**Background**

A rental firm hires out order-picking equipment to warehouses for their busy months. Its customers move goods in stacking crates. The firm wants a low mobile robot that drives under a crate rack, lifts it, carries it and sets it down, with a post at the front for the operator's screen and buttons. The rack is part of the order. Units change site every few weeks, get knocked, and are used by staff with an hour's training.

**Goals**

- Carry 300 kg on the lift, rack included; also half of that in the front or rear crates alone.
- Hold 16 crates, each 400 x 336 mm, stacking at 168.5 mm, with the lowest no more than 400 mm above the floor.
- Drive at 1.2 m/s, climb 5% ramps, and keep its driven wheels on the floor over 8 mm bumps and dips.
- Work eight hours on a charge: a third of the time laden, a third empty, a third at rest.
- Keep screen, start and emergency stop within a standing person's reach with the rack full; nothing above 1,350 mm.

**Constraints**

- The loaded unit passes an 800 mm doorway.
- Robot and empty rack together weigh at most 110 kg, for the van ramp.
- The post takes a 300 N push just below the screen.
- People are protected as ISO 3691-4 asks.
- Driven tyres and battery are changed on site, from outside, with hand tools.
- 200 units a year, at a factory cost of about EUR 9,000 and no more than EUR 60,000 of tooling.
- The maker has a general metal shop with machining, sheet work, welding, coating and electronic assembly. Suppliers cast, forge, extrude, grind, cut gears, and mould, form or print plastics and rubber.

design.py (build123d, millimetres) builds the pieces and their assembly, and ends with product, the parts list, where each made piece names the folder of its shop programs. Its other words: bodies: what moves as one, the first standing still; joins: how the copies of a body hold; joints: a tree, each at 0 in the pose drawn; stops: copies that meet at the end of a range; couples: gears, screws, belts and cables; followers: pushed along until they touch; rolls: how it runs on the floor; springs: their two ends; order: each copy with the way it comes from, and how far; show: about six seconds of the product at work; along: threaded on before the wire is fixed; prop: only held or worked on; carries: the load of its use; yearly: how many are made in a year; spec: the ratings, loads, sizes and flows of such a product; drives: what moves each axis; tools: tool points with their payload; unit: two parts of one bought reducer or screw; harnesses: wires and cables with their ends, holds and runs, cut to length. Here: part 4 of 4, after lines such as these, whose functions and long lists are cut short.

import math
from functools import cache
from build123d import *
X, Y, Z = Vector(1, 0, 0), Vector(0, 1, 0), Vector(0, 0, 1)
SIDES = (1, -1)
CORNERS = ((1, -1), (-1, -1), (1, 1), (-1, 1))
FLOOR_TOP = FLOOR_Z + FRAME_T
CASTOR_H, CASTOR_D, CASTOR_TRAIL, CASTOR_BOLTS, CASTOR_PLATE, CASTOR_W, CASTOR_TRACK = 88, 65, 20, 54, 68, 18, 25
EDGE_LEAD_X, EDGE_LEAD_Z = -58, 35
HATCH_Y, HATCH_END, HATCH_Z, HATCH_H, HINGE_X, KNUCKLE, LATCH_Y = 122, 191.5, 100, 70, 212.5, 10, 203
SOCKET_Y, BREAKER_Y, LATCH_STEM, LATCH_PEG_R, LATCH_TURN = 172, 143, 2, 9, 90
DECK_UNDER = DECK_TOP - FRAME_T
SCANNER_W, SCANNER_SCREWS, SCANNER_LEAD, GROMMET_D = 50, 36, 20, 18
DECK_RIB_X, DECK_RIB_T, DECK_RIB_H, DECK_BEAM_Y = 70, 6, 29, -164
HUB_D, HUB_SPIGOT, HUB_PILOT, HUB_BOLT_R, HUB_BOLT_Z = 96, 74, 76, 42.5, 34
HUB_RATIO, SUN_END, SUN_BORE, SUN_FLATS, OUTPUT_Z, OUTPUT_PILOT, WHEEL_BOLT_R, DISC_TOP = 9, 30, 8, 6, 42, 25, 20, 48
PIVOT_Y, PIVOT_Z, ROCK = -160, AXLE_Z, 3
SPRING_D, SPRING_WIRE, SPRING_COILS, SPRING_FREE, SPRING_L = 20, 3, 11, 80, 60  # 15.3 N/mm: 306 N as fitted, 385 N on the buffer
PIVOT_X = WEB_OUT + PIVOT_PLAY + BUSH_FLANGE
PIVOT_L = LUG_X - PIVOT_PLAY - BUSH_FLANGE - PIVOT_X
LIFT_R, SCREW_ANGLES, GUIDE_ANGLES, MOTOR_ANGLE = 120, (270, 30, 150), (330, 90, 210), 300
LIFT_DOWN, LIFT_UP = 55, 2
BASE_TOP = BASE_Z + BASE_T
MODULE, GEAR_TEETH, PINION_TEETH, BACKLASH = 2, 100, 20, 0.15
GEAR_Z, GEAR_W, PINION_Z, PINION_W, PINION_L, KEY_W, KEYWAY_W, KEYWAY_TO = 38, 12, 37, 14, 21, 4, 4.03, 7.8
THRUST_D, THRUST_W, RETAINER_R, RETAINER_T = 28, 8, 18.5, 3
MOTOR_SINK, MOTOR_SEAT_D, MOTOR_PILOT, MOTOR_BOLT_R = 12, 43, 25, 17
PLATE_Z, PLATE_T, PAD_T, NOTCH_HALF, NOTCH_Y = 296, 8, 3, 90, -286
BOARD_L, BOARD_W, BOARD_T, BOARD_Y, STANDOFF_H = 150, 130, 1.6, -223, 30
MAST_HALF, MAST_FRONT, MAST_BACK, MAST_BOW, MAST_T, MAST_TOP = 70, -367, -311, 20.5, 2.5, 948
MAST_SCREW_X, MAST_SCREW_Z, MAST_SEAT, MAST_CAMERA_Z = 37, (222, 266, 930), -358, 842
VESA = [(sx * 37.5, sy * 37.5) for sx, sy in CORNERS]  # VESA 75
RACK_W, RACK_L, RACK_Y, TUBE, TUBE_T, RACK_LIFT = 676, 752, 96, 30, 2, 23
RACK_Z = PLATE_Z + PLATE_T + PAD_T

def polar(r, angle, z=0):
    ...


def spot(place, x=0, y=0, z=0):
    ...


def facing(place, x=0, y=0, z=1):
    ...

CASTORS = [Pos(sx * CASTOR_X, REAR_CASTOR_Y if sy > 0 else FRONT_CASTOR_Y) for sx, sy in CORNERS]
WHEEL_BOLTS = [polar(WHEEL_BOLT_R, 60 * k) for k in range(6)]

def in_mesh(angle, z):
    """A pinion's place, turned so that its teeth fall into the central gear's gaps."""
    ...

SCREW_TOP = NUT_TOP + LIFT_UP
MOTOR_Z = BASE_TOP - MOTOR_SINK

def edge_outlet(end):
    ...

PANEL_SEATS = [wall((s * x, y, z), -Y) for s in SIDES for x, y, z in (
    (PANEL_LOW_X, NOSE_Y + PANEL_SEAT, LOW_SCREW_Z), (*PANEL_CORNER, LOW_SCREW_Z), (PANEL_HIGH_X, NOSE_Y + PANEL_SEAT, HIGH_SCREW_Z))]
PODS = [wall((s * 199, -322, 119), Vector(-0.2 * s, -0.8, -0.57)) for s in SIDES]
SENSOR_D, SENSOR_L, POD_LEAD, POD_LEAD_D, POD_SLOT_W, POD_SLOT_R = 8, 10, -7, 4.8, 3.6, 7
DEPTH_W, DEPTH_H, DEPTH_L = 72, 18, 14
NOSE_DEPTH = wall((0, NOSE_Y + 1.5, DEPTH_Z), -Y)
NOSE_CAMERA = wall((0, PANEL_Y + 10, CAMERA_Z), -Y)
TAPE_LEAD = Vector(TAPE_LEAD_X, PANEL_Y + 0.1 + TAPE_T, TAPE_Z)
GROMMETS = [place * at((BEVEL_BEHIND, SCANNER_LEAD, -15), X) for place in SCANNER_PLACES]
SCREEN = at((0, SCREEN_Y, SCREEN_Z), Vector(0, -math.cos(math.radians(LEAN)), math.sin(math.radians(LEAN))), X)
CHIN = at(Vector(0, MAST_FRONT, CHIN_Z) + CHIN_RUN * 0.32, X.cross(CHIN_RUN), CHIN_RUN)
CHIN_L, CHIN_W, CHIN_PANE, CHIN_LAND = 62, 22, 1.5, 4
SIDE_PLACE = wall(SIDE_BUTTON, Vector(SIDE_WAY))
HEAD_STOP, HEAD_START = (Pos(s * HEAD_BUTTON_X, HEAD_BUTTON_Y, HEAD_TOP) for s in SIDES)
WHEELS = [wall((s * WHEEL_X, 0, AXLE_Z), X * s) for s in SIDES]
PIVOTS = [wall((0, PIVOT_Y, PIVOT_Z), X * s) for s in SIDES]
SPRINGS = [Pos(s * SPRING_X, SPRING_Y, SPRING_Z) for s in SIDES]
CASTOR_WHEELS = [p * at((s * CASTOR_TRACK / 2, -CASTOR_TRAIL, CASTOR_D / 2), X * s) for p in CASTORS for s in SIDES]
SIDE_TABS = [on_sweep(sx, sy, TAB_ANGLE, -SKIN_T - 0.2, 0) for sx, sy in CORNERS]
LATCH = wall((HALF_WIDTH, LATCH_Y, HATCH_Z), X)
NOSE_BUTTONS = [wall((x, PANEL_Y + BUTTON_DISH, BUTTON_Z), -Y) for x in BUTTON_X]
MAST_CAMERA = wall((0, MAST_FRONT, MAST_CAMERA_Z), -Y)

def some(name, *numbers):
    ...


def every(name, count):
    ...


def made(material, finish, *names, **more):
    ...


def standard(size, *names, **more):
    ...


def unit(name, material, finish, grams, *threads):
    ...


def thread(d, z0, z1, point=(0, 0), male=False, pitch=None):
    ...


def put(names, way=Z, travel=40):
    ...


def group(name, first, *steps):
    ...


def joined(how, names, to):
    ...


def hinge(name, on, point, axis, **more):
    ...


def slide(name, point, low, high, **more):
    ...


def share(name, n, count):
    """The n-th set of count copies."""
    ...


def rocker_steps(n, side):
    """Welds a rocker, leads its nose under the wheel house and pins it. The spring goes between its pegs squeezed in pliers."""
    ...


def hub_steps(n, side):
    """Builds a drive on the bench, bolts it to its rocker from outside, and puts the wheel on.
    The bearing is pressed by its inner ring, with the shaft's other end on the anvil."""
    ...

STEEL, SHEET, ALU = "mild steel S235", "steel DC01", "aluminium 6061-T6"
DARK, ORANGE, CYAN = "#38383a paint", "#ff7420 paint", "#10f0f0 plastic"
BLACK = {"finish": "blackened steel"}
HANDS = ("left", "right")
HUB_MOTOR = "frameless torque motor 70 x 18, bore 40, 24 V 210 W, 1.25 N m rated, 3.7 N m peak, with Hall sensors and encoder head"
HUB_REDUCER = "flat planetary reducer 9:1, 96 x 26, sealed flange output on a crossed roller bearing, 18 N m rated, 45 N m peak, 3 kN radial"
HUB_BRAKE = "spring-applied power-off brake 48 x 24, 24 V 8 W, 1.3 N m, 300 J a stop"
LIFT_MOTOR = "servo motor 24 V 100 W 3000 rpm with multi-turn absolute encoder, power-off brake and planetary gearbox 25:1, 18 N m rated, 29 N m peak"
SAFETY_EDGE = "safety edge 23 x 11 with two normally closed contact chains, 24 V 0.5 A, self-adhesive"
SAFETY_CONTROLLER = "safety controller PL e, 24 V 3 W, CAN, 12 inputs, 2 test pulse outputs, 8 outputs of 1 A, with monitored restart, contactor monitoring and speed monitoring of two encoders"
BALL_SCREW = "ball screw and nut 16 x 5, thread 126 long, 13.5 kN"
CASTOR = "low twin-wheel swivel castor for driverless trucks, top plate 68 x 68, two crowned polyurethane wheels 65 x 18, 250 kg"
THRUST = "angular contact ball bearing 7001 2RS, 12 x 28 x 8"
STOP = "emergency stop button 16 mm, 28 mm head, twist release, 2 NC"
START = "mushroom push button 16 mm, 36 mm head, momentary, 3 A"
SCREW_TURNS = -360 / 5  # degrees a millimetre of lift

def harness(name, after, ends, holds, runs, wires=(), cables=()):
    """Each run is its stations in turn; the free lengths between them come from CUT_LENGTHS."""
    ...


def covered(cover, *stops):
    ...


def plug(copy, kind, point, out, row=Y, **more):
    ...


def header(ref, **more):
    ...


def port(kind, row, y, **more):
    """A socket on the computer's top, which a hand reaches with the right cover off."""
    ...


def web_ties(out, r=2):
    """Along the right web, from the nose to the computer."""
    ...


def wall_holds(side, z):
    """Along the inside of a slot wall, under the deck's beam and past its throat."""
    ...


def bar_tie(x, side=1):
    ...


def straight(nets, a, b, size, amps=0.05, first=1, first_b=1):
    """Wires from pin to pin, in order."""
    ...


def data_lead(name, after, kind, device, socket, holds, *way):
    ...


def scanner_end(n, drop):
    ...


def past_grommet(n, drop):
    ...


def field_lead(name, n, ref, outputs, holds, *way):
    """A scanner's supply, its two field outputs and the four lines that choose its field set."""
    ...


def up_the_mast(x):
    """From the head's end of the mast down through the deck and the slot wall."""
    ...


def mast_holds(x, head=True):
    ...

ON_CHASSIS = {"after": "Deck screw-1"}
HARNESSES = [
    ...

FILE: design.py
    harness("Button lead", "Deck screw-1",
            {"board": header("J5"), **{name: plug(copy, "solder", spot(p, z=-26), Y, X, pitch=3) for name, copy, p in zip(("mode", "release"), ("Metal button-1", "Release button-1"), NOSE_BUTTONS)}},
            {"t": bar_tie(-40, -1)},
            [["board", [-42, -258, 110], "t", [-22, -312, 122], [-30, -325, 92], [-62, -304, 98], "mode"], ["t", [-14, -310, 122], [-15, -322, 92], [-45, -300, 100], "release"]],
            [*straight("MODE GND", "board", "mode", "AWG26"), *straight("PERMIT RELEASE +24V_SAFE RUN", "board", "release", "AWG24", 0.7, 3)]),
    harness("Lamp lead", "Deck screw-1", {"board": header("J7", fitted_in_place=True), "lamp": plug("LED tape-1", "lead", TAPE_LEAD, Y, X, pitch=1.6)}, {},
            [["board", [-8, -295, 88], [0, -322, 55], [45, -305, 50], [56, -325, 78], "lamp"]], straight("+24V_HMI LAMP", "board", "lamp", "AWG24")),
    harness("Front edge lead", "Front bumper-1", {"board": header("J6", keyed="each reaches only its own socket", fitted_in_place=True),
                                                  "edge": plug("Front bumper-1", "lead", edge_outlet(-1), Y, X, pitch=1.4)},
            {"t": {"by": "tape", "on": "Floor plate-1", "at": [EDGE_LEAD_X, -320, FLOOR_TOP + 1.6], "along": Y}},
            [["board", [-30, -290, 80], [-52, -300, 45], "t", "edge"]], straight("TEST1 EDGE1A TEST2 EDGE2A", "board", "edge", "AWG26")),
    *(harness(f"Floor sensor lead {k}", "Deck screw-1", {"board": header(ref, fitted_in_place=True), "sensor": plug(f"Floor sensor-{k}", "lead", spot(PODS[k - 1], z=POD_LEAD) - X * s * SENSOR_D / 2, X * -s, pitch=1)},
              {"t": bar_tie(s * 70, -1)}, [["board", [s * 68, -258, 110], "t", [s * 98, -312, 132], [s * 120, -328, 80], [s * 150, -322, 84], [s * 170, -316, 120], "sensor"]],
              straight(f"+5V_IO FLOOR{k} GND", "board", "sensor", "AWG28"))
      for k, s, ref in ((1, 1, "J10"), (2, -1, "J4"))),
    data_lead("Nose camera lead", "Unit screw-7", "USB cable", plug("Nose camera-1", "micro USB", spot(NOSE_CAMERA, z=-7), Y, X), port("USB-C", 0, -18), {"t": bar_tie(40)} | web_ties(4.6, 1),
              [-12, -300, 132], [-25, -318, 152], [10, -332, 152], [38, -312, 144], "t", [10, -235, 148], [-100, -170, 160], "w0", "w1", [-144, 84, 166]),
    data_lead("Depth camera lead", "Unit screw-7", "USB cable", plug("Depth camera-1", "USB-C", spot(NOSE_DEPTH, 22, 0, -DEPTH_L), Y, X), port("USB-C", 0, 0), {"t": bar_tie(-50)} | web_ties(3.5, 4.6),
              [5, -298, 66], [-35, -318, 70], [-42, -334, 105], [-46, -312, 138], "t", [-70, -215, 160], [-120, -155, 166], "w0", "w1", [-142, 98, 172]),
    data_lead("Front scanner lead", "Scanner screw-1", "slim Ethernet cable", scanner_end(1, 12.5), port("M8 4", 1, -22, **ON_CHASSIS), wall_holds(-1, 185),
              past_grommet(1, 12.5), [-132, -200, 202], [-155, -155, 188], "s0", "s1", [-166, 78, 184]),
    data_lead("Rear scanner lead", "Scanner screw-1", "slim Ethernet cable", scanner_end(2, 12.5), port("M8 4", 1, 36, **ON_CHASSIS),
              {"a": {"by": "tape", "on": "Deck-1", "at": [0, 190, DECK_UNDER - 2], "along": X}}, past_grommet(2, 12.5), "a", [-130, 168, 215]),
    field_lead("Front field lead", 1, "J15", "FRONT1 FRONT2",
               {"a": {"by": "tape", "on": "Deck rib-2", "at": [DECK_RIB_T / 2 - DECK_RIB_X, -215, DECK_UNDER - DECK_RIB_H - 2.8], "along": X}}, [-105, -215, 207], "a", [-34, -240, 160]),
    field_lead("Rear field lead", 2, "J16", "REAR1 REAR2",
               wall_holds(1, 215) | {"a": {"by": "tape", "on": "Deck rib-1", "at": [DECK_RIB_X - DECK_RIB_T / 2, -215, DECK_UNDER - DECK_RIB_H - 2.8], "along": X}},
               [126, 170, 216], [162, 90, 215], "s1", "s0", [166, -160, 198], [125, -208, 200], "a", [38, -240, 160]),
    harness("Mast loom", "Head nut-1",
            {"board": header("J8", **ON_CHASSIS), "stop": plug("Head stop body-1", "solder", spot(HEAD_STOP, z=-30), -Z, X, pitch=3),
             "start": plug("Start button body-1", "solder", spot(HEAD_START, z=-28), -Z, X, pitch=5), "wake": plug("Metal button-2", "solder", spot(SIDE_PLACE, z=-26), -facing(SIDE_PLACE), Z, pitch=5),
             "screen": plug("Touchscreen-1", "JST XH 2", spot(SCREEN, 16, 80, -32), -facing(SCREEN), X), "lamp": {"board": "Lamp board-1", "ref": "J1"}},
            mast_holds(15),
            [covered("braid", "head", *up_the_mast(15), [12, -238, 200], "board"), covered("tape", "head", [20, -328, 1090], "stop"), ["head", [-30, -330, 1075], "start"], ["head", "wake"], ["head", "screen"],
             ["head", [2, -326, 1110], "lamp"]],
            [*straight("STOP1A STOP1B STOP2A STOP2B", "board", "stop", "AWG24"), *straight("START +24V_SAFE", "board", "start", "AWG26", first=5),
             *straight("POWER GND", "board", "wake", "AWG26", first=7), *straight("+24V_HMI GND", "board", "screen", "AWG24", 0.35, 9), *straight("+24V_HMI LAMP", "board", "lamp", "AWG24", first=11)]),
    data_lead("Screen lead", "Head nut-1", "slim Ethernet cable", plug("Touchscreen-1", "RJ45", spot(SCREEN, -16, 80, -32), -facing(SCREEN), X), port("RJ45", 1, 6, **ON_CHASSIS),
              mast_holds(-18) | wall_holds(-1, 190), [-18, -332, 1035], "head", *up_the_mast(-18), [-56, -226, 198], [-135, -160, 191], "s0", "s1", [-165, 104, 188]),
    data_lead("Chin camera lead", "Head nut-1", "USB cable", plug("Chin camera-1", "mould", spot(CHIN, -12, 0, -CHIN_LAND - DEPTH_L), -facing(CHIN), X), port("USB-C", 0, 18, **ON_CHASSIS),
              mast_holds(-8) | wall_holds(-1, 195), [-4, -342, 1012], "head", [-10, -322, 900], [-14, -322, 842], *up_the_mast(-8), [-48, -208, 196], [-130, -156, 195], "s0", "s1", [-152, 118, 186]),
    data_lead("Mast camera lead", "Mast camera-1", "USB cable", plug("Mast camera-1", "mould", spot(MAST_CAMERA, z=-20), Vector(0, 1, -1), X), port("USB-C", 0, 36, **ON_CHASSIS),
              mast_holds(3, False) | wall_holds(-1, 200), *up_the_mast(3), [-40, -198, 199], [-125, -152, 199], "s0", "s1", [-150, 134, 192]),
]

product = {
    "name": "Latent lifting mobile robot with mast and crate rack",
    "yearly": 200,
    "pieces": {
        **made(STEEL, DARK, "Floor plate", "Web", "Castor tower", "Front rim", "Rear rim", "Cover post", "Cover tab", "Cover stay", "Lift ledge",
               "Tie bar", "Cross rib", "Battery runner", "Carriage", "Deck", "Front skirt", "Rear skirt", "Deck rib", "Deck beam", "Mast flange"),
        **made(STEEL, DARK, "Wheel house", "Pivot lug", "Floor doubler", "Rocker arm", "Castor seat", "Pivot tube", "Spring lug", "Spring shelf", "Spring peg"),
        **made("spring steel", "blackened steel", "Rocker spring"),
        **made(STEEL, DARK, "Rack side rail", "Rack end rail", "Rack bearer", "Rack leg", "Rack shoe", "Rack sole", "Rack gusset"),
        **made(SHEET, DARK, "Service lid", "Battery strap", "Shroud", "Deck throat", "Slot wall", "Deck pan", "Rear panel", "Rack sheet"),
        **made(SHEET, ORANGE, "Left cover", "Right cover", "Left cheek", "Right cheek", "Left rear cheek", "Right rear cheek"),
        **made(STEEL, "zinc steel", "Deck post", "Short post", "Bearing retainer", "Stop collar"),
        **made(STEEL, DARK, "Switch bracket"),
        **made("steel C45", "bright steel", "Rotor shaft", "Gear stub"),
        **made("hardened shaft steel", "bright steel", "Pivot pin", "Guide rod"),
        **made("steel C45", "blackened steel", "Central gear", "Pinion", "Lift column"),
        **made(ALU, "aluminium", "Lift base", "Mast foot"),
        **made(ALU, "black anodised", "Motor housing", "Wheel drum", "Guide tower"),
        **made(ALU, DARK, "Wheel cap", "Carrying plate"),
        **made("aluminium 6063-T6", DARK, "Mast"),
        **made("phosphor bronze", "bronze", "Guide bush"),
        **made("brass C360", "nickel", "Dock contact", threads=[thread(6, -20, -4, male=True)]),
        **made("rubber", "black rubber", "Rocker buffer", "Plate pad"),
        **made("acetal (POM)", "black plastic", "Dock block"),
        **made("ABS", ORANGE, "Top cover"),
        **made("ABS", DARK, "Front panel", "Wheel arch", "Head", "Bezel"),
        **made("PA12", DARK, "Left pod", "Right pod", "Mast grommet"),
        **made("acrylic", "#0c1424 plastic", "Chin window"),
        **made("PA12", ORANGE, "Charge box", "Hatch", "Hatch latch"),
        **made("acrylic", CYAN, "Light strip", "Head trim"),
        **made("FR4", "green", "Power board", "Lamp board"),
        "Castor plate": unit(CASTOR, "steel", "zinc steel", 190),
        "Castor fork": unit(CASTOR, "steel", "zinc steel", 230),
        "Castor wheel": unit(CASTOR, "polyurethane", "black plastic", 110),
        "Hub stator": unit(HUB_MOTOR, "electrical steel", "copper", 280),
        "Hub rotor": unit(HUB_MOTOR, "steel", "nickel", 90),
        "Pole ring": unit("magnetic pole ring 20 x 36 x 2.5, 64 poles", "ferrite", "black plastic", 8),
        "Reducer case": unit(HUB_REDUCER, "steel", "grey steel", 680),
        "Reducer sun": unit(HUB_REDUCER, "steel", "bright steel", 18),
        "Reducer flange": unit(HUB_REDUCER, "steel", "bright steel", 220, *(thread(5, SUN_END + 0.1, OUTPUT_Z, p) for p in WHEEL_BOLTS)),
        "Brake body": unit(HUB_BRAKE, "steel", "zinc steel", 260),
        "Brake disc": unit(HUB_BRAKE, "steel", "grey steel", 15),
        "Tyre": unit("solid polyurethane tyre 126 x 45, 85 Shore A", "polyurethane", "black rubber", 100),
        "Pivot bush": unit("flanged composite bush 16 x 18 x 17, flange 24", "mild steel strip with sintered bronze and PTFE lining", "tin-plated steel", 8),
        "Ball screw": unit(BALL_SCREW, "bearing steel", "bright steel", 225, thread(12, 30, PINION_Z + 2, male=True, pitch=1),
                           thread(16, BASE_TOP, SCREW_TOP, male=True, pitch=5), thread(6, SCREW_TOP - 14, SCREW_TOP)),
        "Ball nut": unit(BALL_SCREW, "bearing steel", "grey steel", 220, thread(16, -50, 0, pitch=5)),
        "Screw bearing inner": unit(THRUST, "bearing steel", "bright steel", 7),
        "Screw bearing outer": unit(THRUST, "bearing steel", "bright steel", 14),
        "Key": unit("parallel key DIN 6885 A 4 x 4 x 14", "steel C45", "bright steel", 2),
        "Lift motor": unit(LIFT_MOTOR, "aluminium", "black paint", 1050, *(thread(4, MOTOR_Z, MOTOR_Z + 10, polar(MOTOR_BOLT_R, 45 + 90 * k)) for k in range(4))),
        "Lift motor shaft": unit(LIFT_MOTOR, "steel", "bright steel", 60, thread(5, PINION_Z, PINION_Z + 12)),
        "Limit sensor": unit("inductive proximity sensor M8, 24 V, NPN", "brass", "nickel", 12, thread(8, -15, 14, male=True, pitch=1)),
        "Floor sensor": unit("infrared distance sensor 8 mm, 5 V", "PC", "#0a0a0a plastic", 4),
        "Front bumper": unit(SAFETY_EDGE + ", 780 long", "rubber EPDM", "black rubber", 190),
        "Rear bumper": unit(SAFETY_EDGE + ", 750 long", "rubber EPDM", "black rubber", 180),
        "Laser scanner": unit("laser scanner 270 degrees, 25 m, 905 nm, 24 V 2 W, Ethernet, with four field sets chosen by four inputs, and two self-testing protective field outputs", "PC", "#1c1c1e plastic", 150,
                              *(thread(3, -8, 0, (sx * SCANNER_SCREWS / 2, sy * SCANNER_SCREWS / 2)) for sx, sy in CORNERS)),
        "Touchscreen": unit("touchscreen terminal 10.1 inch, 24 V 8 W, Ethernet", "glass", "#141416 plastic", 620, *(thread(4, -14, -7, p) for p in VESA)),
        "Depth camera": unit("depth camera, USB, 5 V 2 W", "PC", "#141416 plastic", 45),
        "Chin camera": unit("short depth camera, USB, 5 V 2 W", "PC", "#0c1424 plastic", 40),
        "Nose camera": unit("wide-angle camera module, USB, 5 V 1 W", "PC", "#0a0a0a plastic", 12),
        "Mast camera": unit("flush-mount camera 16 mm, USB, 5 V 1 W", "aluminium", "#0a0a0a plastic", 15),
        "Nose stop body": unit(STOP + ", with yellow disc", "pa6", "yellow plastic", 12, thread(16, -12, 0, male=True, pitch=1)),
        "Nose stop knob": unit(STOP + ", with yellow disc", "pa6", "red plastic", 6),
        "Head stop body": unit(STOP, "pa6", "yellow plastic", 10, thread(16, -12, 0, male=True, pitch=1)),
        "Head stop knob": unit(STOP, "pa6", "red plastic", 6),
        "Start button body": unit(START, "stainless steel 304", "stainless steel", 25, thread(16, -12, 0, male=True, pitch=1)),
        "Start button knob": unit(START, "aluminium", "#10b890 paint", 10),
        "Metal button": unit("vandal-proof switch 16 mm with 19 mm bezel, momentary, 3 A", "stainless steel 304", "stainless steel", 18, thread(16, -14, 0, male=True, pitch=1)),
        "Release button": unit("vandal-proof switch 16 mm with 19 mm bezel, momentary, 1 NO and 1 NC, 3 A", "stainless steel 304", "stainless steel", 18, thread(16, -14, 0, male=True, pitch=1)),
        "Roof plug": unit("blanking plug 16 mm with 20 mm head", "pa6", "#38383a plastic", 2, thread(16, -9, 0, male=True, pitch=1)),
        "LED tape": unit("flexible COB LED tape 8 wide, cyan, 24 V 2 W, self-adhesive", "silicone", "white plastic", 6),
        "Button nut": unit("panel nut M16 x 1", "brass", "nickel", 3, thread(16, 0, 3, pitch=1)),
        "Socket nut": unit("panel nut M16 x 1", "brass", "nickel", 3, thread(16, 0, 3, pitch=1)),
        "Breaker nut": unit("panel nut M12 x 0.75", "brass", "nickel", 1.2, thread(12, 0, 2.5, pitch=0.75)),
        "Main breaker": unit("toggle circuit breaker switch 32 V DC 30 A", "pa6", "black plastic", 50, thread(12, -3, 8, male=True, pitch=0.75)),
        "Charge socket": unit("circular charging socket GX16, 2 pins, 10 A", "zinc", "nickel", 14, thread(16, -10, 0, male=True, pitch=1)),
        "Battery": unit("lithium-ion battery pack 25.2 V 35 Ah 882 Wh, 7S7P, with BMS protection for 40 A, fuse, thermistor and two fused charge inlets behind diodes", "aluminium", "#24407a paint", 4600),
        "Wheel driver": unit("dual servo driver 24 V, 2 x 10 A, 25 A peak, CAN, with logic supply, torque-off input, looped-through encoder outputs, brake outputs that hold at half voltage and brake release input", "aluminium", "black anodised", 430),
        "Lift driver": unit("servo driver 24 V, limited to 5 A, CAN, with logic supply, torque-off input and brake output", "aluminium", "black anodised", 170),
        "Safety controller": unit(SAFETY_CONTROLLER, "PC", "yellow plastic", 220),
        "Computer": unit("fanless navigation computer 9 to 36 V 20 W, 4 cores, CAN, USB, Ethernet, Wi-Fi and 4G", "aluminium", "aluminium", 450),
        "Inertial unit": unit("six-axis inertial sensor, CAN, 5 V 0.2 W", "aluminium", "#b02020 paint", 20),
        "Speaker": unit("boxed speaker 4 ohm 5 W", "ABS", "black plastic", 60),
        "Board standoff": unit("hexagon standoff M3 x 30, male and female", "brass", "brass", 6, thread(3, -5, 0, male=True), thread(3, STANDOFF_H - 8, STANDOFF_H)),
        "Scanner grommet": unit("open rubber grommet for an 18 mm hole in 2 mm sheet, bore 13", "rubber EPDM", "black rubber", 1),
        "Pan spacer": unit("hexagon standoff M4 x 30", "steel", "zinc steel", 7, thread(4, 0, 30)),
        "Crate": {**unit("stacking crate 400 x 336 x 177", "PP", "#1f5fe0 plastic", 1200), "prop": True},
        "Stub washer": unit("large washer ISO7093 M8, 24 x 2", "steel", "zinc steel", 6),
        "Pinion washer": unit("large washer ISO7093 M5, 15 x 1", "steel", "zinc steel", 1),
        "Keeper washer": unit("large washer 5.3 x 18 x 1.5", "steel", "zinc steel", 3),
        "Latch washer": unit("large washer 3.2 x 15 x 1", "steel", "zinc steel", 1),
        "Wave washer": unit("wave spring washer 8.4 x 15 x 0.2, 1.5 high when free, 25 N at 0.5", "spring steel", "blackened steel", 0.2),
        **standard("BEARING 6900", "Rotor bearing inner", "Rotor bearing outer"),
        **standard("BEARING 6004", "Gear bearing inner", "Gear bearing outer"),
        **standard("ISO4762 M3x6", "Board screw"),
        **standard("ISO4762 M3x10", "Cap screw", **BLACK),
        **standard("ISO4762 M3x30", "Brake screw"),
        **standard("ISO4762 M4x10", "Retainer screw", "Bracket screw"),
        **standard("ISO4762 M5x16", "Column screw"),
        **standard("ISO4762 M5x30", "Reducer screw"),
        **standard("ISO4762 M5x60", "Hub bolt"),
        **standard("ISO4762 M6x10", "Castor bolt"),
        **standard("ISO4762 M6x20", "Mast bolt"),
        **standard("ISO4762 M8x25", "Tower screw"),
        **standard("ISO4762 M8x35", "Lift bolt"),
        **standard("ISO7380 M3x6", "Arch foot screw", **BLACK),
        **standard("ISO7380 M3x8", "Dock screw", **BLACK),
        **standard("ISO7380 M4x6", "Side screw", "Tab screw", "Rear screw", "Strap screw", "Lid screw", **BLACK),
        **standard("ISO7380 M4x8", "Top cover screw", "Panel screw", "Box screw", "Pan screw", "Unit screw", "Screen screw", **BLACK),
        **standard("ISO7380 M4x10", "Battery screw"),
        **standard("ISO7380 M4x16", "Gearbox screw"),
        **standard("ISO7380 M5x8", "Keeper screw"),
        **standard("ISO7380 M5x10", "Pinion screw"),
        **standard("ISO7380 M5x12", "Mast screw", **BLACK),
        **standard("ISO7380 M5x16", "Mast foot screw", "Head screw", "Wheel screw", **BLACK),
        **standard("ISO7380 M6x16", "Stop screw", "Short post screw"),
        **standard("ISO7380 M8x12", "Stub screw"),
        **standard("ISO7380 M8x25", "Carriage screw", **BLACK),
        **standard("ISO10642 M3x10", "Scanner screw", **BLACK),
        **standard("ISO10642 M4x12", "Spacer screw", **BLACK),
        **standard("ISO10642 M5x16", "Deck screw", **BLACK),
        **standard("ISO10642 M6x16", "Post screw"),
        **standard("ISO10642 M8x16", "Plate screw", **BLACK),
        **standard("TAPPING 2.9x6.5", "Latch screw", "Lamp screw"),
        **standard("TAPPING 2.9x9.5", "Arch screw", "Bezel screw", "Nose screw", **BLACK),
        **standard("ISO4035 M12x1", "Pinion nut"),
        **standard("ISO4035 M8x1", "Sensor nut"),
        **standard("ISO4032 M6", "Contact nut"),
        **standard("ISO4035 M6", "Terminal nut"),
        **standard("ISO2338 2x70", "Hinge pin"),
        **standard("ISO4032 M5", "Head nut"),
    },
    "bodies": {
        "chassis": ["Floor plate-1"],
        **{f"{hand} rocker": [f"{name}-{n}" for name in ("Rocker arm", "Castor seat", "Pivot tube", "Spring lug", "Spring peg", "Castor plate", "Motor housing", "Hub stator", "Rotor bearing outer", "Brake body", "Reducer case")]
           + [copy for name, count in (("Pivot bush", 2), ("Castor bolt", 4), ("Brake screw", 3), ("Reducer screw", 2), ("Hub bolt", 4)) for copy in share(name, n, count)]
           for n, hand in enumerate(HANDS, 1)},
        **{f"{hand} wheel": [f"{name}-{n}" for name in ("Wheel drum", "Wheel cap", "Tyre", "Reducer flange")] + share("Wheel screw", n, 6) + share("Cap screw", n, 6)
           for n, hand in enumerate(HANDS, 1)},
        **{f"{hand} rotor": [f"{name}-{n}" for name in ("Rotor shaft", "Hub rotor", "Pole ring", "Rotor bearing inner", "Brake disc", "Reducer sun")] for n, hand in enumerate(HANDS, 1)},
        **{f"swivel {k}": [f"Castor fork-{k}"] for k in (1, 2, 3, 4)},
        **{f"castor {k}": [f"Castor wheel-{k}"] for k in range(1, 9)},
        "lift": ["Carriage-1", "Shroud-1", "Carrying plate-1", *every("Plate pad", 2), *every("Ball nut", 3), *every("Lift column", 3), *every("Guide rod", 3),
                 *every("Column screw", 12), *every("Carriage screw", 6), *every("Plate screw", 6)],
        **{f"screw {k}": [f"{n}-{k}" for n in ("Ball screw", "Pinion", "Key", "Pinion nut", "Stop collar", "Stop screw")] + some("Screw bearing inner", k, k + 3) for k in (1, 2, 3)},
        "central gear": ["Central gear-1", "Gear bearing outer-1"],
        "lift motor": ["Lift motor shaft-1", "Pinion-4", "Key-4", "Pinion washer-1", "Pinion screw-1"],
        "hatch": ["Hatch-1"],
        "latch": ["Hatch latch-1", "Latch washer-1", "Latch screw-1"],
        "rack": [*every("Rack side rail", 2), *every("Rack end rail", 2), *every("Rack bearer", 2), *every("Rack leg", 4), *every("Rack shoe", 4),
                 *every("Rack sole", 4), *every("Rack gusset", 4), "Rack sheet-1", *every("Crate", 16)],
    },
    "joins": [
        # MAG fillet and stitch welds
        *joined("weld", [*every("Web", 2), *every("Castor tower", 2), *every("Wheel house", 2), *every("Pivot lug", 2), *every("Floor doubler", 2), "Front rim-1", "Rear rim-1",
                         *every("Cover post", 8), *every("Cover tab", 8), *every("Lift ledge", 4), *every("Cross rib", 2), *every("Battery runner", 2)], "Floor plate-1"),
        *joined("weld", [*every("Castor tower", 2), *every("Wheel house", 2), *every("Lift ledge", 4), *every("Cover stay", 4), *some("Cross rib", 1, 1, 2, 2),
                         "Tie bar-1", "Tie bar-1", *every("Spring shelf", 2)], every("Web", 2) * 10),
        *joined("weld", every("Castor seat", 2) + every("Pivot tube", 2) + every("Spring lug", 2), every("Rocker arm", 2) * 3),
        *joined("weld", every("Spring peg", 4), every("Spring lug", 2) + every("Spring shelf", 2)),
        *joined("weld", ["Front skirt-1", "Rear skirt-1", "Deck throat-1", *every("Slot wall", 2), *every("Deck rib", 2), "Deck beam-1"], "Deck-1"),
        *(j for rib in every("Deck rib", 2) for j in joined("weld", ["Front skirt-1", "Slot wall-2", "Deck beam-1"], rib)),
        *joined("weld", every("Slot wall", 2), "Deck beam-1"),
        ["Slot wall-1", "Slot wall-2", "weld"],
        ["Front skirt-1", "Rear skirt-1", "weld"],
        ["Shroud-1", "Carriage-1", "weld"],
        *(j for rail in every("Rack side rail", 2) for j in joined("weld", [*every("Rack end rail", 2), *every("Rack bearer", 2), "Rack sheet-1"], rail)),
        *joined("weld", every("Rack leg", 4), every("Rack side rail", 2) * 2),
        *joined("weld", every("Rack leg", 4) + every("Rack gusset", 4), some("Rack end rail", 1, 1, 2, 2) * 2),
        *joined("weld", every("Rack gusset", 4) + every("Rack sole", 4), every("Rack leg", 4) * 2),
        *joined("weld", every("Rack sole", 4), every("Rack shoe", 4)),
        *joined("press", every("Rotor bearing inner", 2), every("Rotor shaft", 2)),
        *(j for a, b in (("Tyre", "Wheel drum"), ("Hub stator", "Motor housing"), ("Hub rotor", "Rotor shaft"), ("Pole ring", "Rotor shaft"))
          for j in joined("glue", every(a, 2), every(b, 2))),
        *joined("press", every("Pivot bush", 4), some("Pivot tube", 1, 1, 2, 2)),
        *joined("glue", every("Rocker buffer", 4), every("Spring shelf", 2) + every("Wheel house", 2)),
        *joined("press", every("Guide bush", 6), every("Guide tower", 3) * 2),
        ["Gear stub-1", "Lift base-1", "press"],
        ["Gear bearing outer-1", "Central gear-1", "press"],
        *joined("glue", every("Plate pad", 2), "Carrying plate-1"),
        ["Front bumper-1", "Front rim-1", "glue"],
        ["Rear bumper-1", "Rear rim-1", "glue"],
        ["Hinge pin-1", "Charge box-1", "glue"],
        *joined("glue", ["LED tape-1", "Light strip-1", "Depth camera-1", "Left pod-1", "Right pod-1"], "Front panel-1"),
        *joined("glue", every("Floor sensor", 2), ["Left pod-1", "Right pod-1"]),
        *joined("glue", ["Chin window-1", "Chin camera-1"], "Head-1"),
        ["Head trim-1", "Bezel-1", "glue"],
        ["Mast camera-1", "Mast-1", "glue"],
        ["Mast grommet-1", "Deck-1", "glue"],
        *joined("snap", every("Scanner grommet", 2), some("Slot wall", 2, 1)),
        *joined("rests", every("Crate", 16), ["Rack sheet-1"] * 4 + every("Crate", 12)),
    ],
    "joints": [
        *(hinge(f"{hand} rocker", "chassis", spot(p, z=PIVOT_X + PIVOT_L / 2), X, range=[-ROCK, ROCK], holds_by="load") for hand, p in zip(HANDS, PIVOTS)),
        *(hinge(f"{hand} wheel", f"{hand} rocker", spot(w, z=HUB_BOLT_Z), X) for hand, w in zip(HANDS, WHEELS)),
        *(hinge(f"{hand} rotor", f"{hand} rocker", w.position, X) for hand, w in zip(HANDS, WHEELS)),
        *(hinge(f"swivel {k}", on, spot(p, z=CASTOR_H - 10), Z) for k, (on, p) in enumerate(zip(("left rocker", "right rocker", "chassis", "chassis"), CASTORS), 1)),
        *(hinge(f"castor {k}", f"swivel {(k + 1) // 2}", p.position, X) for k, p in enumerate(CASTOR_WHEELS, 1)),
        # The lowered plate lies just over the deck. It sinks only under a rack, and the driver holds its downward pull to a tenth of the rated current.
        slide("lift", [0, 0, PLATE_Z], -LIFT_DOWN, LIFT_UP),
        *(hinge(f"screw {k}", "chassis", polar(LIFT_R, a, BASE_TOP - THRUST_W), Z) for k, a in enumerate(SCREW_ANGLES, 1)),
        hinge("central gear", "chassis", [0, 0, GEAR_Z + GEAR_W / 2], Z),
        hinge("lift motor", "chassis", polar(LIFT_R, MOTOR_ANGLE, MOTOR_Z), Z),
        hinge("latch", "chassis", LATCH.position, X, range=[0, LATCH_TURN], holds_by=["Wave washer-1", "Latch washer-1"]),
        hinge("hatch", "chassis", [HINGE_X, HATCH_Y, HATCH_Z], -Z, range=[0, 102], after={"latch": LATCH_TURN}, holds_by="hand"),
        # The rack has no guide: it stands on the floor, or lies on the rubber pads by weight and friction
        slide("rack", [0, RACK_Y, RACK_Z], -RACK_LIFT, LIFT_UP, lifts_off=True),
    ],
    # The lift stops on all three collars or on all three towers; one is named
    "stops": [
        *({"joint": f"{hand} rocker", "at": way * ROCK, "between": [f"{piece}-{n}", f"Rocker buffer-{n + 1 - way}"]}
          for n, hand in enumerate(HANDS, 1) for way, piece in ((1, "Rocker arm"), (-1, "Castor seat"))),
        *({"joint": "latch", "at": angle, "between": ["Hatch latch-1", "Left cover-1"]} for angle in (0, LATCH_TURN)),
        {"joint": "lift", "at": LIFT_UP, "between": ["Ball nut-1", "Stop collar-1"]},
        {"joint": "lift", "at": -LIFT_DOWN, "between": ["Carriage-1", "Guide tower-1"]},
    ],
    # The motor's pinion drives the central gear, which meshes with all three screw pinions; listed from the lift back
    "couples": [
        *({"follows": f"{hand} rotor", "drive": f"{hand} wheel", "ratio": HUB_RATIO, "between": [f"Reducer sun-{n}", f"Reducer flange-{n}"], "unit": True} for n, hand in enumerate(HANDS, 1)),
        *({"follows": f"screw {k}", "drive": "lift", "ratio": SCREW_TURNS, "between": [f"Ball screw-{k}", f"Ball nut-{k}"], "unit": True} for k in (1, 2, 3)),
        {"follows": "central gear", "drive": "screw 1", "ratio": -PINION_TEETH / GEAR_TEETH, "between": ["Central gear-1", "Pinion-1"]},
        {"follows": "lift motor", "drive": "central gear", "ratio": -GEAR_TEETH / PINION_TEETH, "between": ["Pinion-4", "Central gear-1"]},
    ],
    "springs": [{"copy": f"Rocker spring-{n}", "from": [f"{hand} rocker", p.position], "to": ["chassis", spot(p, z=SPRING_L)]} for n, (hand, p) in enumerate(zip(HANDS, SPRINGS), 1)],
    "followers": [{"joint": "rack", "between": ["Rack bearer-1", "Plate pad-1"], "toward": -1}],
    "rolls": {"along": -Y, "wheels": [["left wheel", "Tyre-1"], ["right wheel", "Tyre-2"], *([f"castor {k}", f"Castor wheel-{k}"] for k in range(1, 9))]},
    "drives": [
        # 9 A rated and 22 A peak, through 9:1 at 93%: both wheels push with 317 and 760 N; 400 kg up a 5% slope take 275 N.
        *({"joint": f"{hand} wheel", "by": [f"Hub stator-{k}", f"Hub rotor-{k}"], "rated": 10, "peak": 24, "speed": 1090, "brake": True} for k, hand in enumerate(HANDS, 1)),
        # The driver's 5 A limit the lift: 7 N m, on a gearbox rated for 18.
        {"joint": "lift", "by": ["Lift motor-1", "Lift motor shaft-1"], "rated": 4400, "peak": 7000, "speed": 10, "brake": True},
    ],
    "tools": [{"on": "Carrying plate-1", "at": [0, 0, PLATE_Z + PLATE_T], "payload_kg": 300}],
    "harnesses": HARNESSES,
    # Screws and nuts in the castors, wheels, rockers, lift and mast get medium thread locker.
    "order": [
        {"put": ["Floor plate-1"]},
        put(every("Castor tower", 2) + every("Wheel house", 2) + every("Pivot lug", 2), Z, 100), put(every("Web", 2), Z, 130),
        put(every("Lift ledge", 4), Z, 130), put(["Tie bar-1", *every("Cross rib", 2), *every("Battery runner", 2)], Z, 130),
        put(every("Cover stay", 4), Z, 60), put(every("Cover post", 8) + every("Cover tab", 8), Z, 160), put(["Front rim-1", "Rear rim-1", *every("Floor doubler", 2)], -Z),
        put(every("Spring shelf", 2)), put(some("Spring peg", 3, 4)),
        put(every("Deck post", 2) + every("Short post", 2), Z, 100), put(every("Post screw", 2) + every("Short post screw", 2), -Z, 110),
        *rocker_steps(1, 1), *rocker_steps(2, -1),
        put(every("Rocker buffer", 2), Y), put(some("Rocker buffer", 3, 4), -Y, 70),
        *(put([f"Castor plate-{k}", f"Castor fork-{k}", *share("Castor wheel", k, 2)], -Z, 90) for k in (1, 2, 3, 4)), put(every("Castor bolt", 16), -Z, 100),
        *hub_steps(1, 1), *hub_steps(2, -1),
        group("central gear", "Central gear-1", put(["Gear bearing inner-1", "Gear bearing outer-1"], -Z)),
        *(group(f"screw {k}", [f"Ball screw-{k}", f"Ball nut-{k}"], put(f"Stop collar-{k}"), put(f"Stop screw-{k}"), put(f"Lift column-{k}"),
                put(some("Column screw", *range(4 * k - 3, 4 * k + 1)), -Z, 180)) for k in (1, 2, 3)),
        group("lift", "Lift base-1", put("Gear stub-1", -Z),
              *(put([f"Screw bearing inner-{k}", f"Screw bearing outer-{k}"]) for k in range(1, 7)),
              put(every("Bearing retainer", 3)), put(every("Retainer screw", 9)),
              put(["Wheel driver-1", "Inertial unit-1", "Switch bracket-1"]), put(every("Unit screw", 4) + every("Bracket screw", 2), Z, 140),
              put(every("Limit sensor", 2), -X), put(some("Sensor nut", 1, 2), -X), put(some("Sensor nut", 3, 4), X),
              *(put(f"@screw {k}", Z, 180) for k in (1, 2, 3)),
              put(["Lift motor-1", "Lift motor shaft-1"], Z, 260), put(every("Gearbox screw", 4), -Z),
              put(every("Guide tower", 3), Z, 230), put(every("Tower screw", 3), -Z), put(some("Guide bush", 1, 2, 3), Z, 140), put(some("Guide bush", 4, 5, 6), Z, 90),
              *(put(f"Key-{k}", facing(in_mesh(a, 0), 1, 0, 0), 6) for k, a in enumerate((*SCREW_ANGLES, MOTOR_ANGLE), 1)),
              put(every("Pinion", 4), -Z), put(every("Pinion nut", 3) + ["Pinion washer-1"], -Z), put("Pinion screw-1", -Z),
              put("@central gear", -Z), put("Stub washer-1", -Z), put("Stub screw-1", -Z)),
        put("@lift", Z, 220), put(every("Lift bolt", 4), Z, 200), put("Service lid-1", -Z), put(every("Lid screw", 2), -Z),
        put(every("Board standoff", 6), Z, 130), {"put": ["Power board-1"], "path": [[0, 0, 10], [0, -230, 0]]}, put(every("Board screw", 6), Z, 130),

        put("Lift driver-1", Z, 150), put(some("Unit screw", 5, 6), X, 100), put("Computer-1", Z, 150), put(some("Unit screw", 7, 8), -X, 100),
        {"put": ["Speaker-1"], "path": [[0, 0, 45], [-90, 0, 0]]}, put(some("Unit screw", 9, 10), Z, 160),
        put("Safety controller-1", Z, 150), put(some("Unit screw", 11, 12), -X, 100),
        put("Charge box-1", Z, 160), put(every("Box screw", 2), Z, 160), put("Charge socket-1", X), put("Socket nut-1", -X, 15),
        {"put": ["Main breaker-1"], "path": [[-22, 0, 0], [0, 0, 110]]}, put("Breaker nut-1", X), put("Hatch-1", X), put("Hinge pin-1", Z, 90),
        put("Battery strap-1", Z, 220), put(every("Strap screw", 2), Z, 220), put("Battery-1", Y, 200), put(every("Battery screw", 2), Z, 110),
        put("Front bumper-1", -Y, 230), put("Rear bumper-1", Y, 200),
        group("rear panel", "Rear panel-1", put("Dock block-1", -Y), put(every("Dock screw", 2), Y), put(every("Dock contact", 2), Y), put(every("Contact nut", 2), -Y),
              put(every("Terminal nut", 2), -Y)),
        put("@rear panel", Y, 70), put(every("Rear screw", 4), Y),
        put("Top cover-1", Z, 150), put(every("Top cover screw", 4)),
        group("head", "Head-1", put("Chin window-1", facing(CHIN)), put("Chin camera-1", Z, 60), put("Metal button-2", facing(SIDE_PLACE)),
              put("Button nut-6", -facing(SIDE_PLACE), 25)),
        group("bezel", "Bezel-1", put(["Touchscreen-1", "Head trim-1"], facing(SCREEN)), put(every("Screen screw", 4), -facing(SCREEN)),
              put("Lamp board-1", -facing(SCREEN)), put(every("Lamp screw", 2), -facing(SCREEN)),
              put(["Head stop body-1", "Head stop knob-1"]), put(["Start button body-1", "Start button knob-1"]), put("Roof plug-1"), put(some("Button nut", 4, 5, 7), -Z, 30)),
        group("deck", "Deck-1", put(every("Deck rib", 2), -Z), put("Deck beam-1", -Z), put("Slot wall-1", -Z, 70), put("Slot wall-2", -Z, 70), put("Front skirt-1", -Z, 70), put("Rear skirt-1", -Z, 70),
              put("Deck throat-1", -Z, 70), *(put(f"Scanner grommet-{k}", -facing(p), 15) for k, p in enumerate(GROMMETS, 1)), put("Mast grommet-1", -Z, 70),
              put("Mast flange-1"), put("Mast foot-1"), put(every("Mast bolt", 4), -Z, 80), put(every("Laser scanner", 2), -Z, 70), put(every("Scanner screw", 8)),
              put("Mast-1", Z, 110), put([*every("Mast screw", 2), *every("Mast foot screw", 2), "Mast camera-1"], -Y),
              put("@head"), put(every("Head screw", 2), -Y), put(every("Head nut", 2), Y, 12), put("@bezel", facing(SCREEN), 70), put(every("Bezel screw", 4), -facing(SCREEN)),
              put(every("Pan spacer", 10), -Z, 70), put(every("Spacer screw", 10)), put("Deck pan-1", -Z), put(every("Pan screw", 10), -Z)),
        # Deck, mast and head go on as one wired module; its leads are plugged through the open nose and right side.
        put("@deck", Z, 120), put(every("Deck screw", 4)),
        group("front panel", "Front panel-1", put("LED tape-1", -Y, 60), put("Light strip-1", -Y, 60), put("Depth camera-1", -Y), put(["Nose stop body-1", "Nose stop knob-1"], -Y),
              put(["Metal button-1", "Release button-1"], -Y), put(every("Button nut", 3), Y), put("Nose camera-1", Y), put(every("Nose screw", 2), Y),
              put("Left pod-1", X), put("Right pod-1", -X), *(put(f"Floor sensor-{k}", facing(p)) for k, p in enumerate(PODS, 1))),
        put("@front panel", -Y, 90), *(put(f"Panel screw-{k}", facing(p)) for k, p in enumerate(PANEL_SEATS, 1)),
        group("left cover", "Left cover-1", put("Hatch latch-1", X), put("Wave washer-1", -X), put("Latch washer-1", -X), put("Latch screw-1", -X)),
        put("@left cover", X), put("Right cover-1", -X), put(some("Side screw", 1, 3, 5, 7), X), put(some("Side screw", 2, 4, 6, 8), -X),
        put(["Left cheek-1", "Left rear cheek-1"], X), put(["Right cheek-1", "Right rear cheek-1"], -X), *(put(f"Tab screw-{k}", facing(p)) for k, p in enumerate(SIDE_TABS, 1)),
        *(step for k, s in enumerate(SIDES, 1) for step in (put(f"Wheel arch-{k}", X * s, 70), put(some("Arch screw", 2 * k - 1, 2 * k) + some("Arch foot screw", 2 * k - 1, 2 * k), X * s))),
        group("carriage", "Carriage-1", put("Shroud-1", -Z), put(every("Guide rod", 3), -Z), put(some("Carriage screw", 4, 5, 6))),
        put("@carriage", Z, 160), put(every("Carriage screw", 3)), put("Carrying plate-1"), put(every("Plate screw", 6)), put(every("Plate pad", 2)),
        group("rack", "Rack side rail-1", put(every("Rack end rail", 2) + every("Rack bearer", 2)), put("Rack side rail-2"), put(every("Rack leg", 4), -Z),
              put(every("Rack gusset", 4), Y), put(every("Rack shoe", 4), -Z), put(every("Rack sole", 4), -Z), put("Rack sheet-1")),
        put("@rack", Z, 300),
        *(put(some("Crate", *range(k, k + 4))) for k in (1, 5, 9, 13)),
    ],
    "show": [
        {"move": {"roll": 700}, "seconds": 2}, {"move": {"lift": LIFT_UP - LIFT_DOWN}, "seconds": 2},
        {"move": {"lift": 0}, "seconds": 2}, {"move": {"roll": 0}, "seconds": 2},
    ],
    "carries": [{"on": every("Plate pad", 2), "newtons": 2940}],
    # 59 W standing and 41 W of travel, with a third of the time each laden, empty and at rest: 8 h take 90% of the pack.
    "spec": {"grams": 94000, "volts": 25.2, "watts": 100, "run_hours": 8,
             "loads": [{"on": "Mast-1", "newtons": 300, "way": Y, "at": [0, MAST_FRONT, MAST_SCREW_Z[2]]}]},  # pushed by hand
}
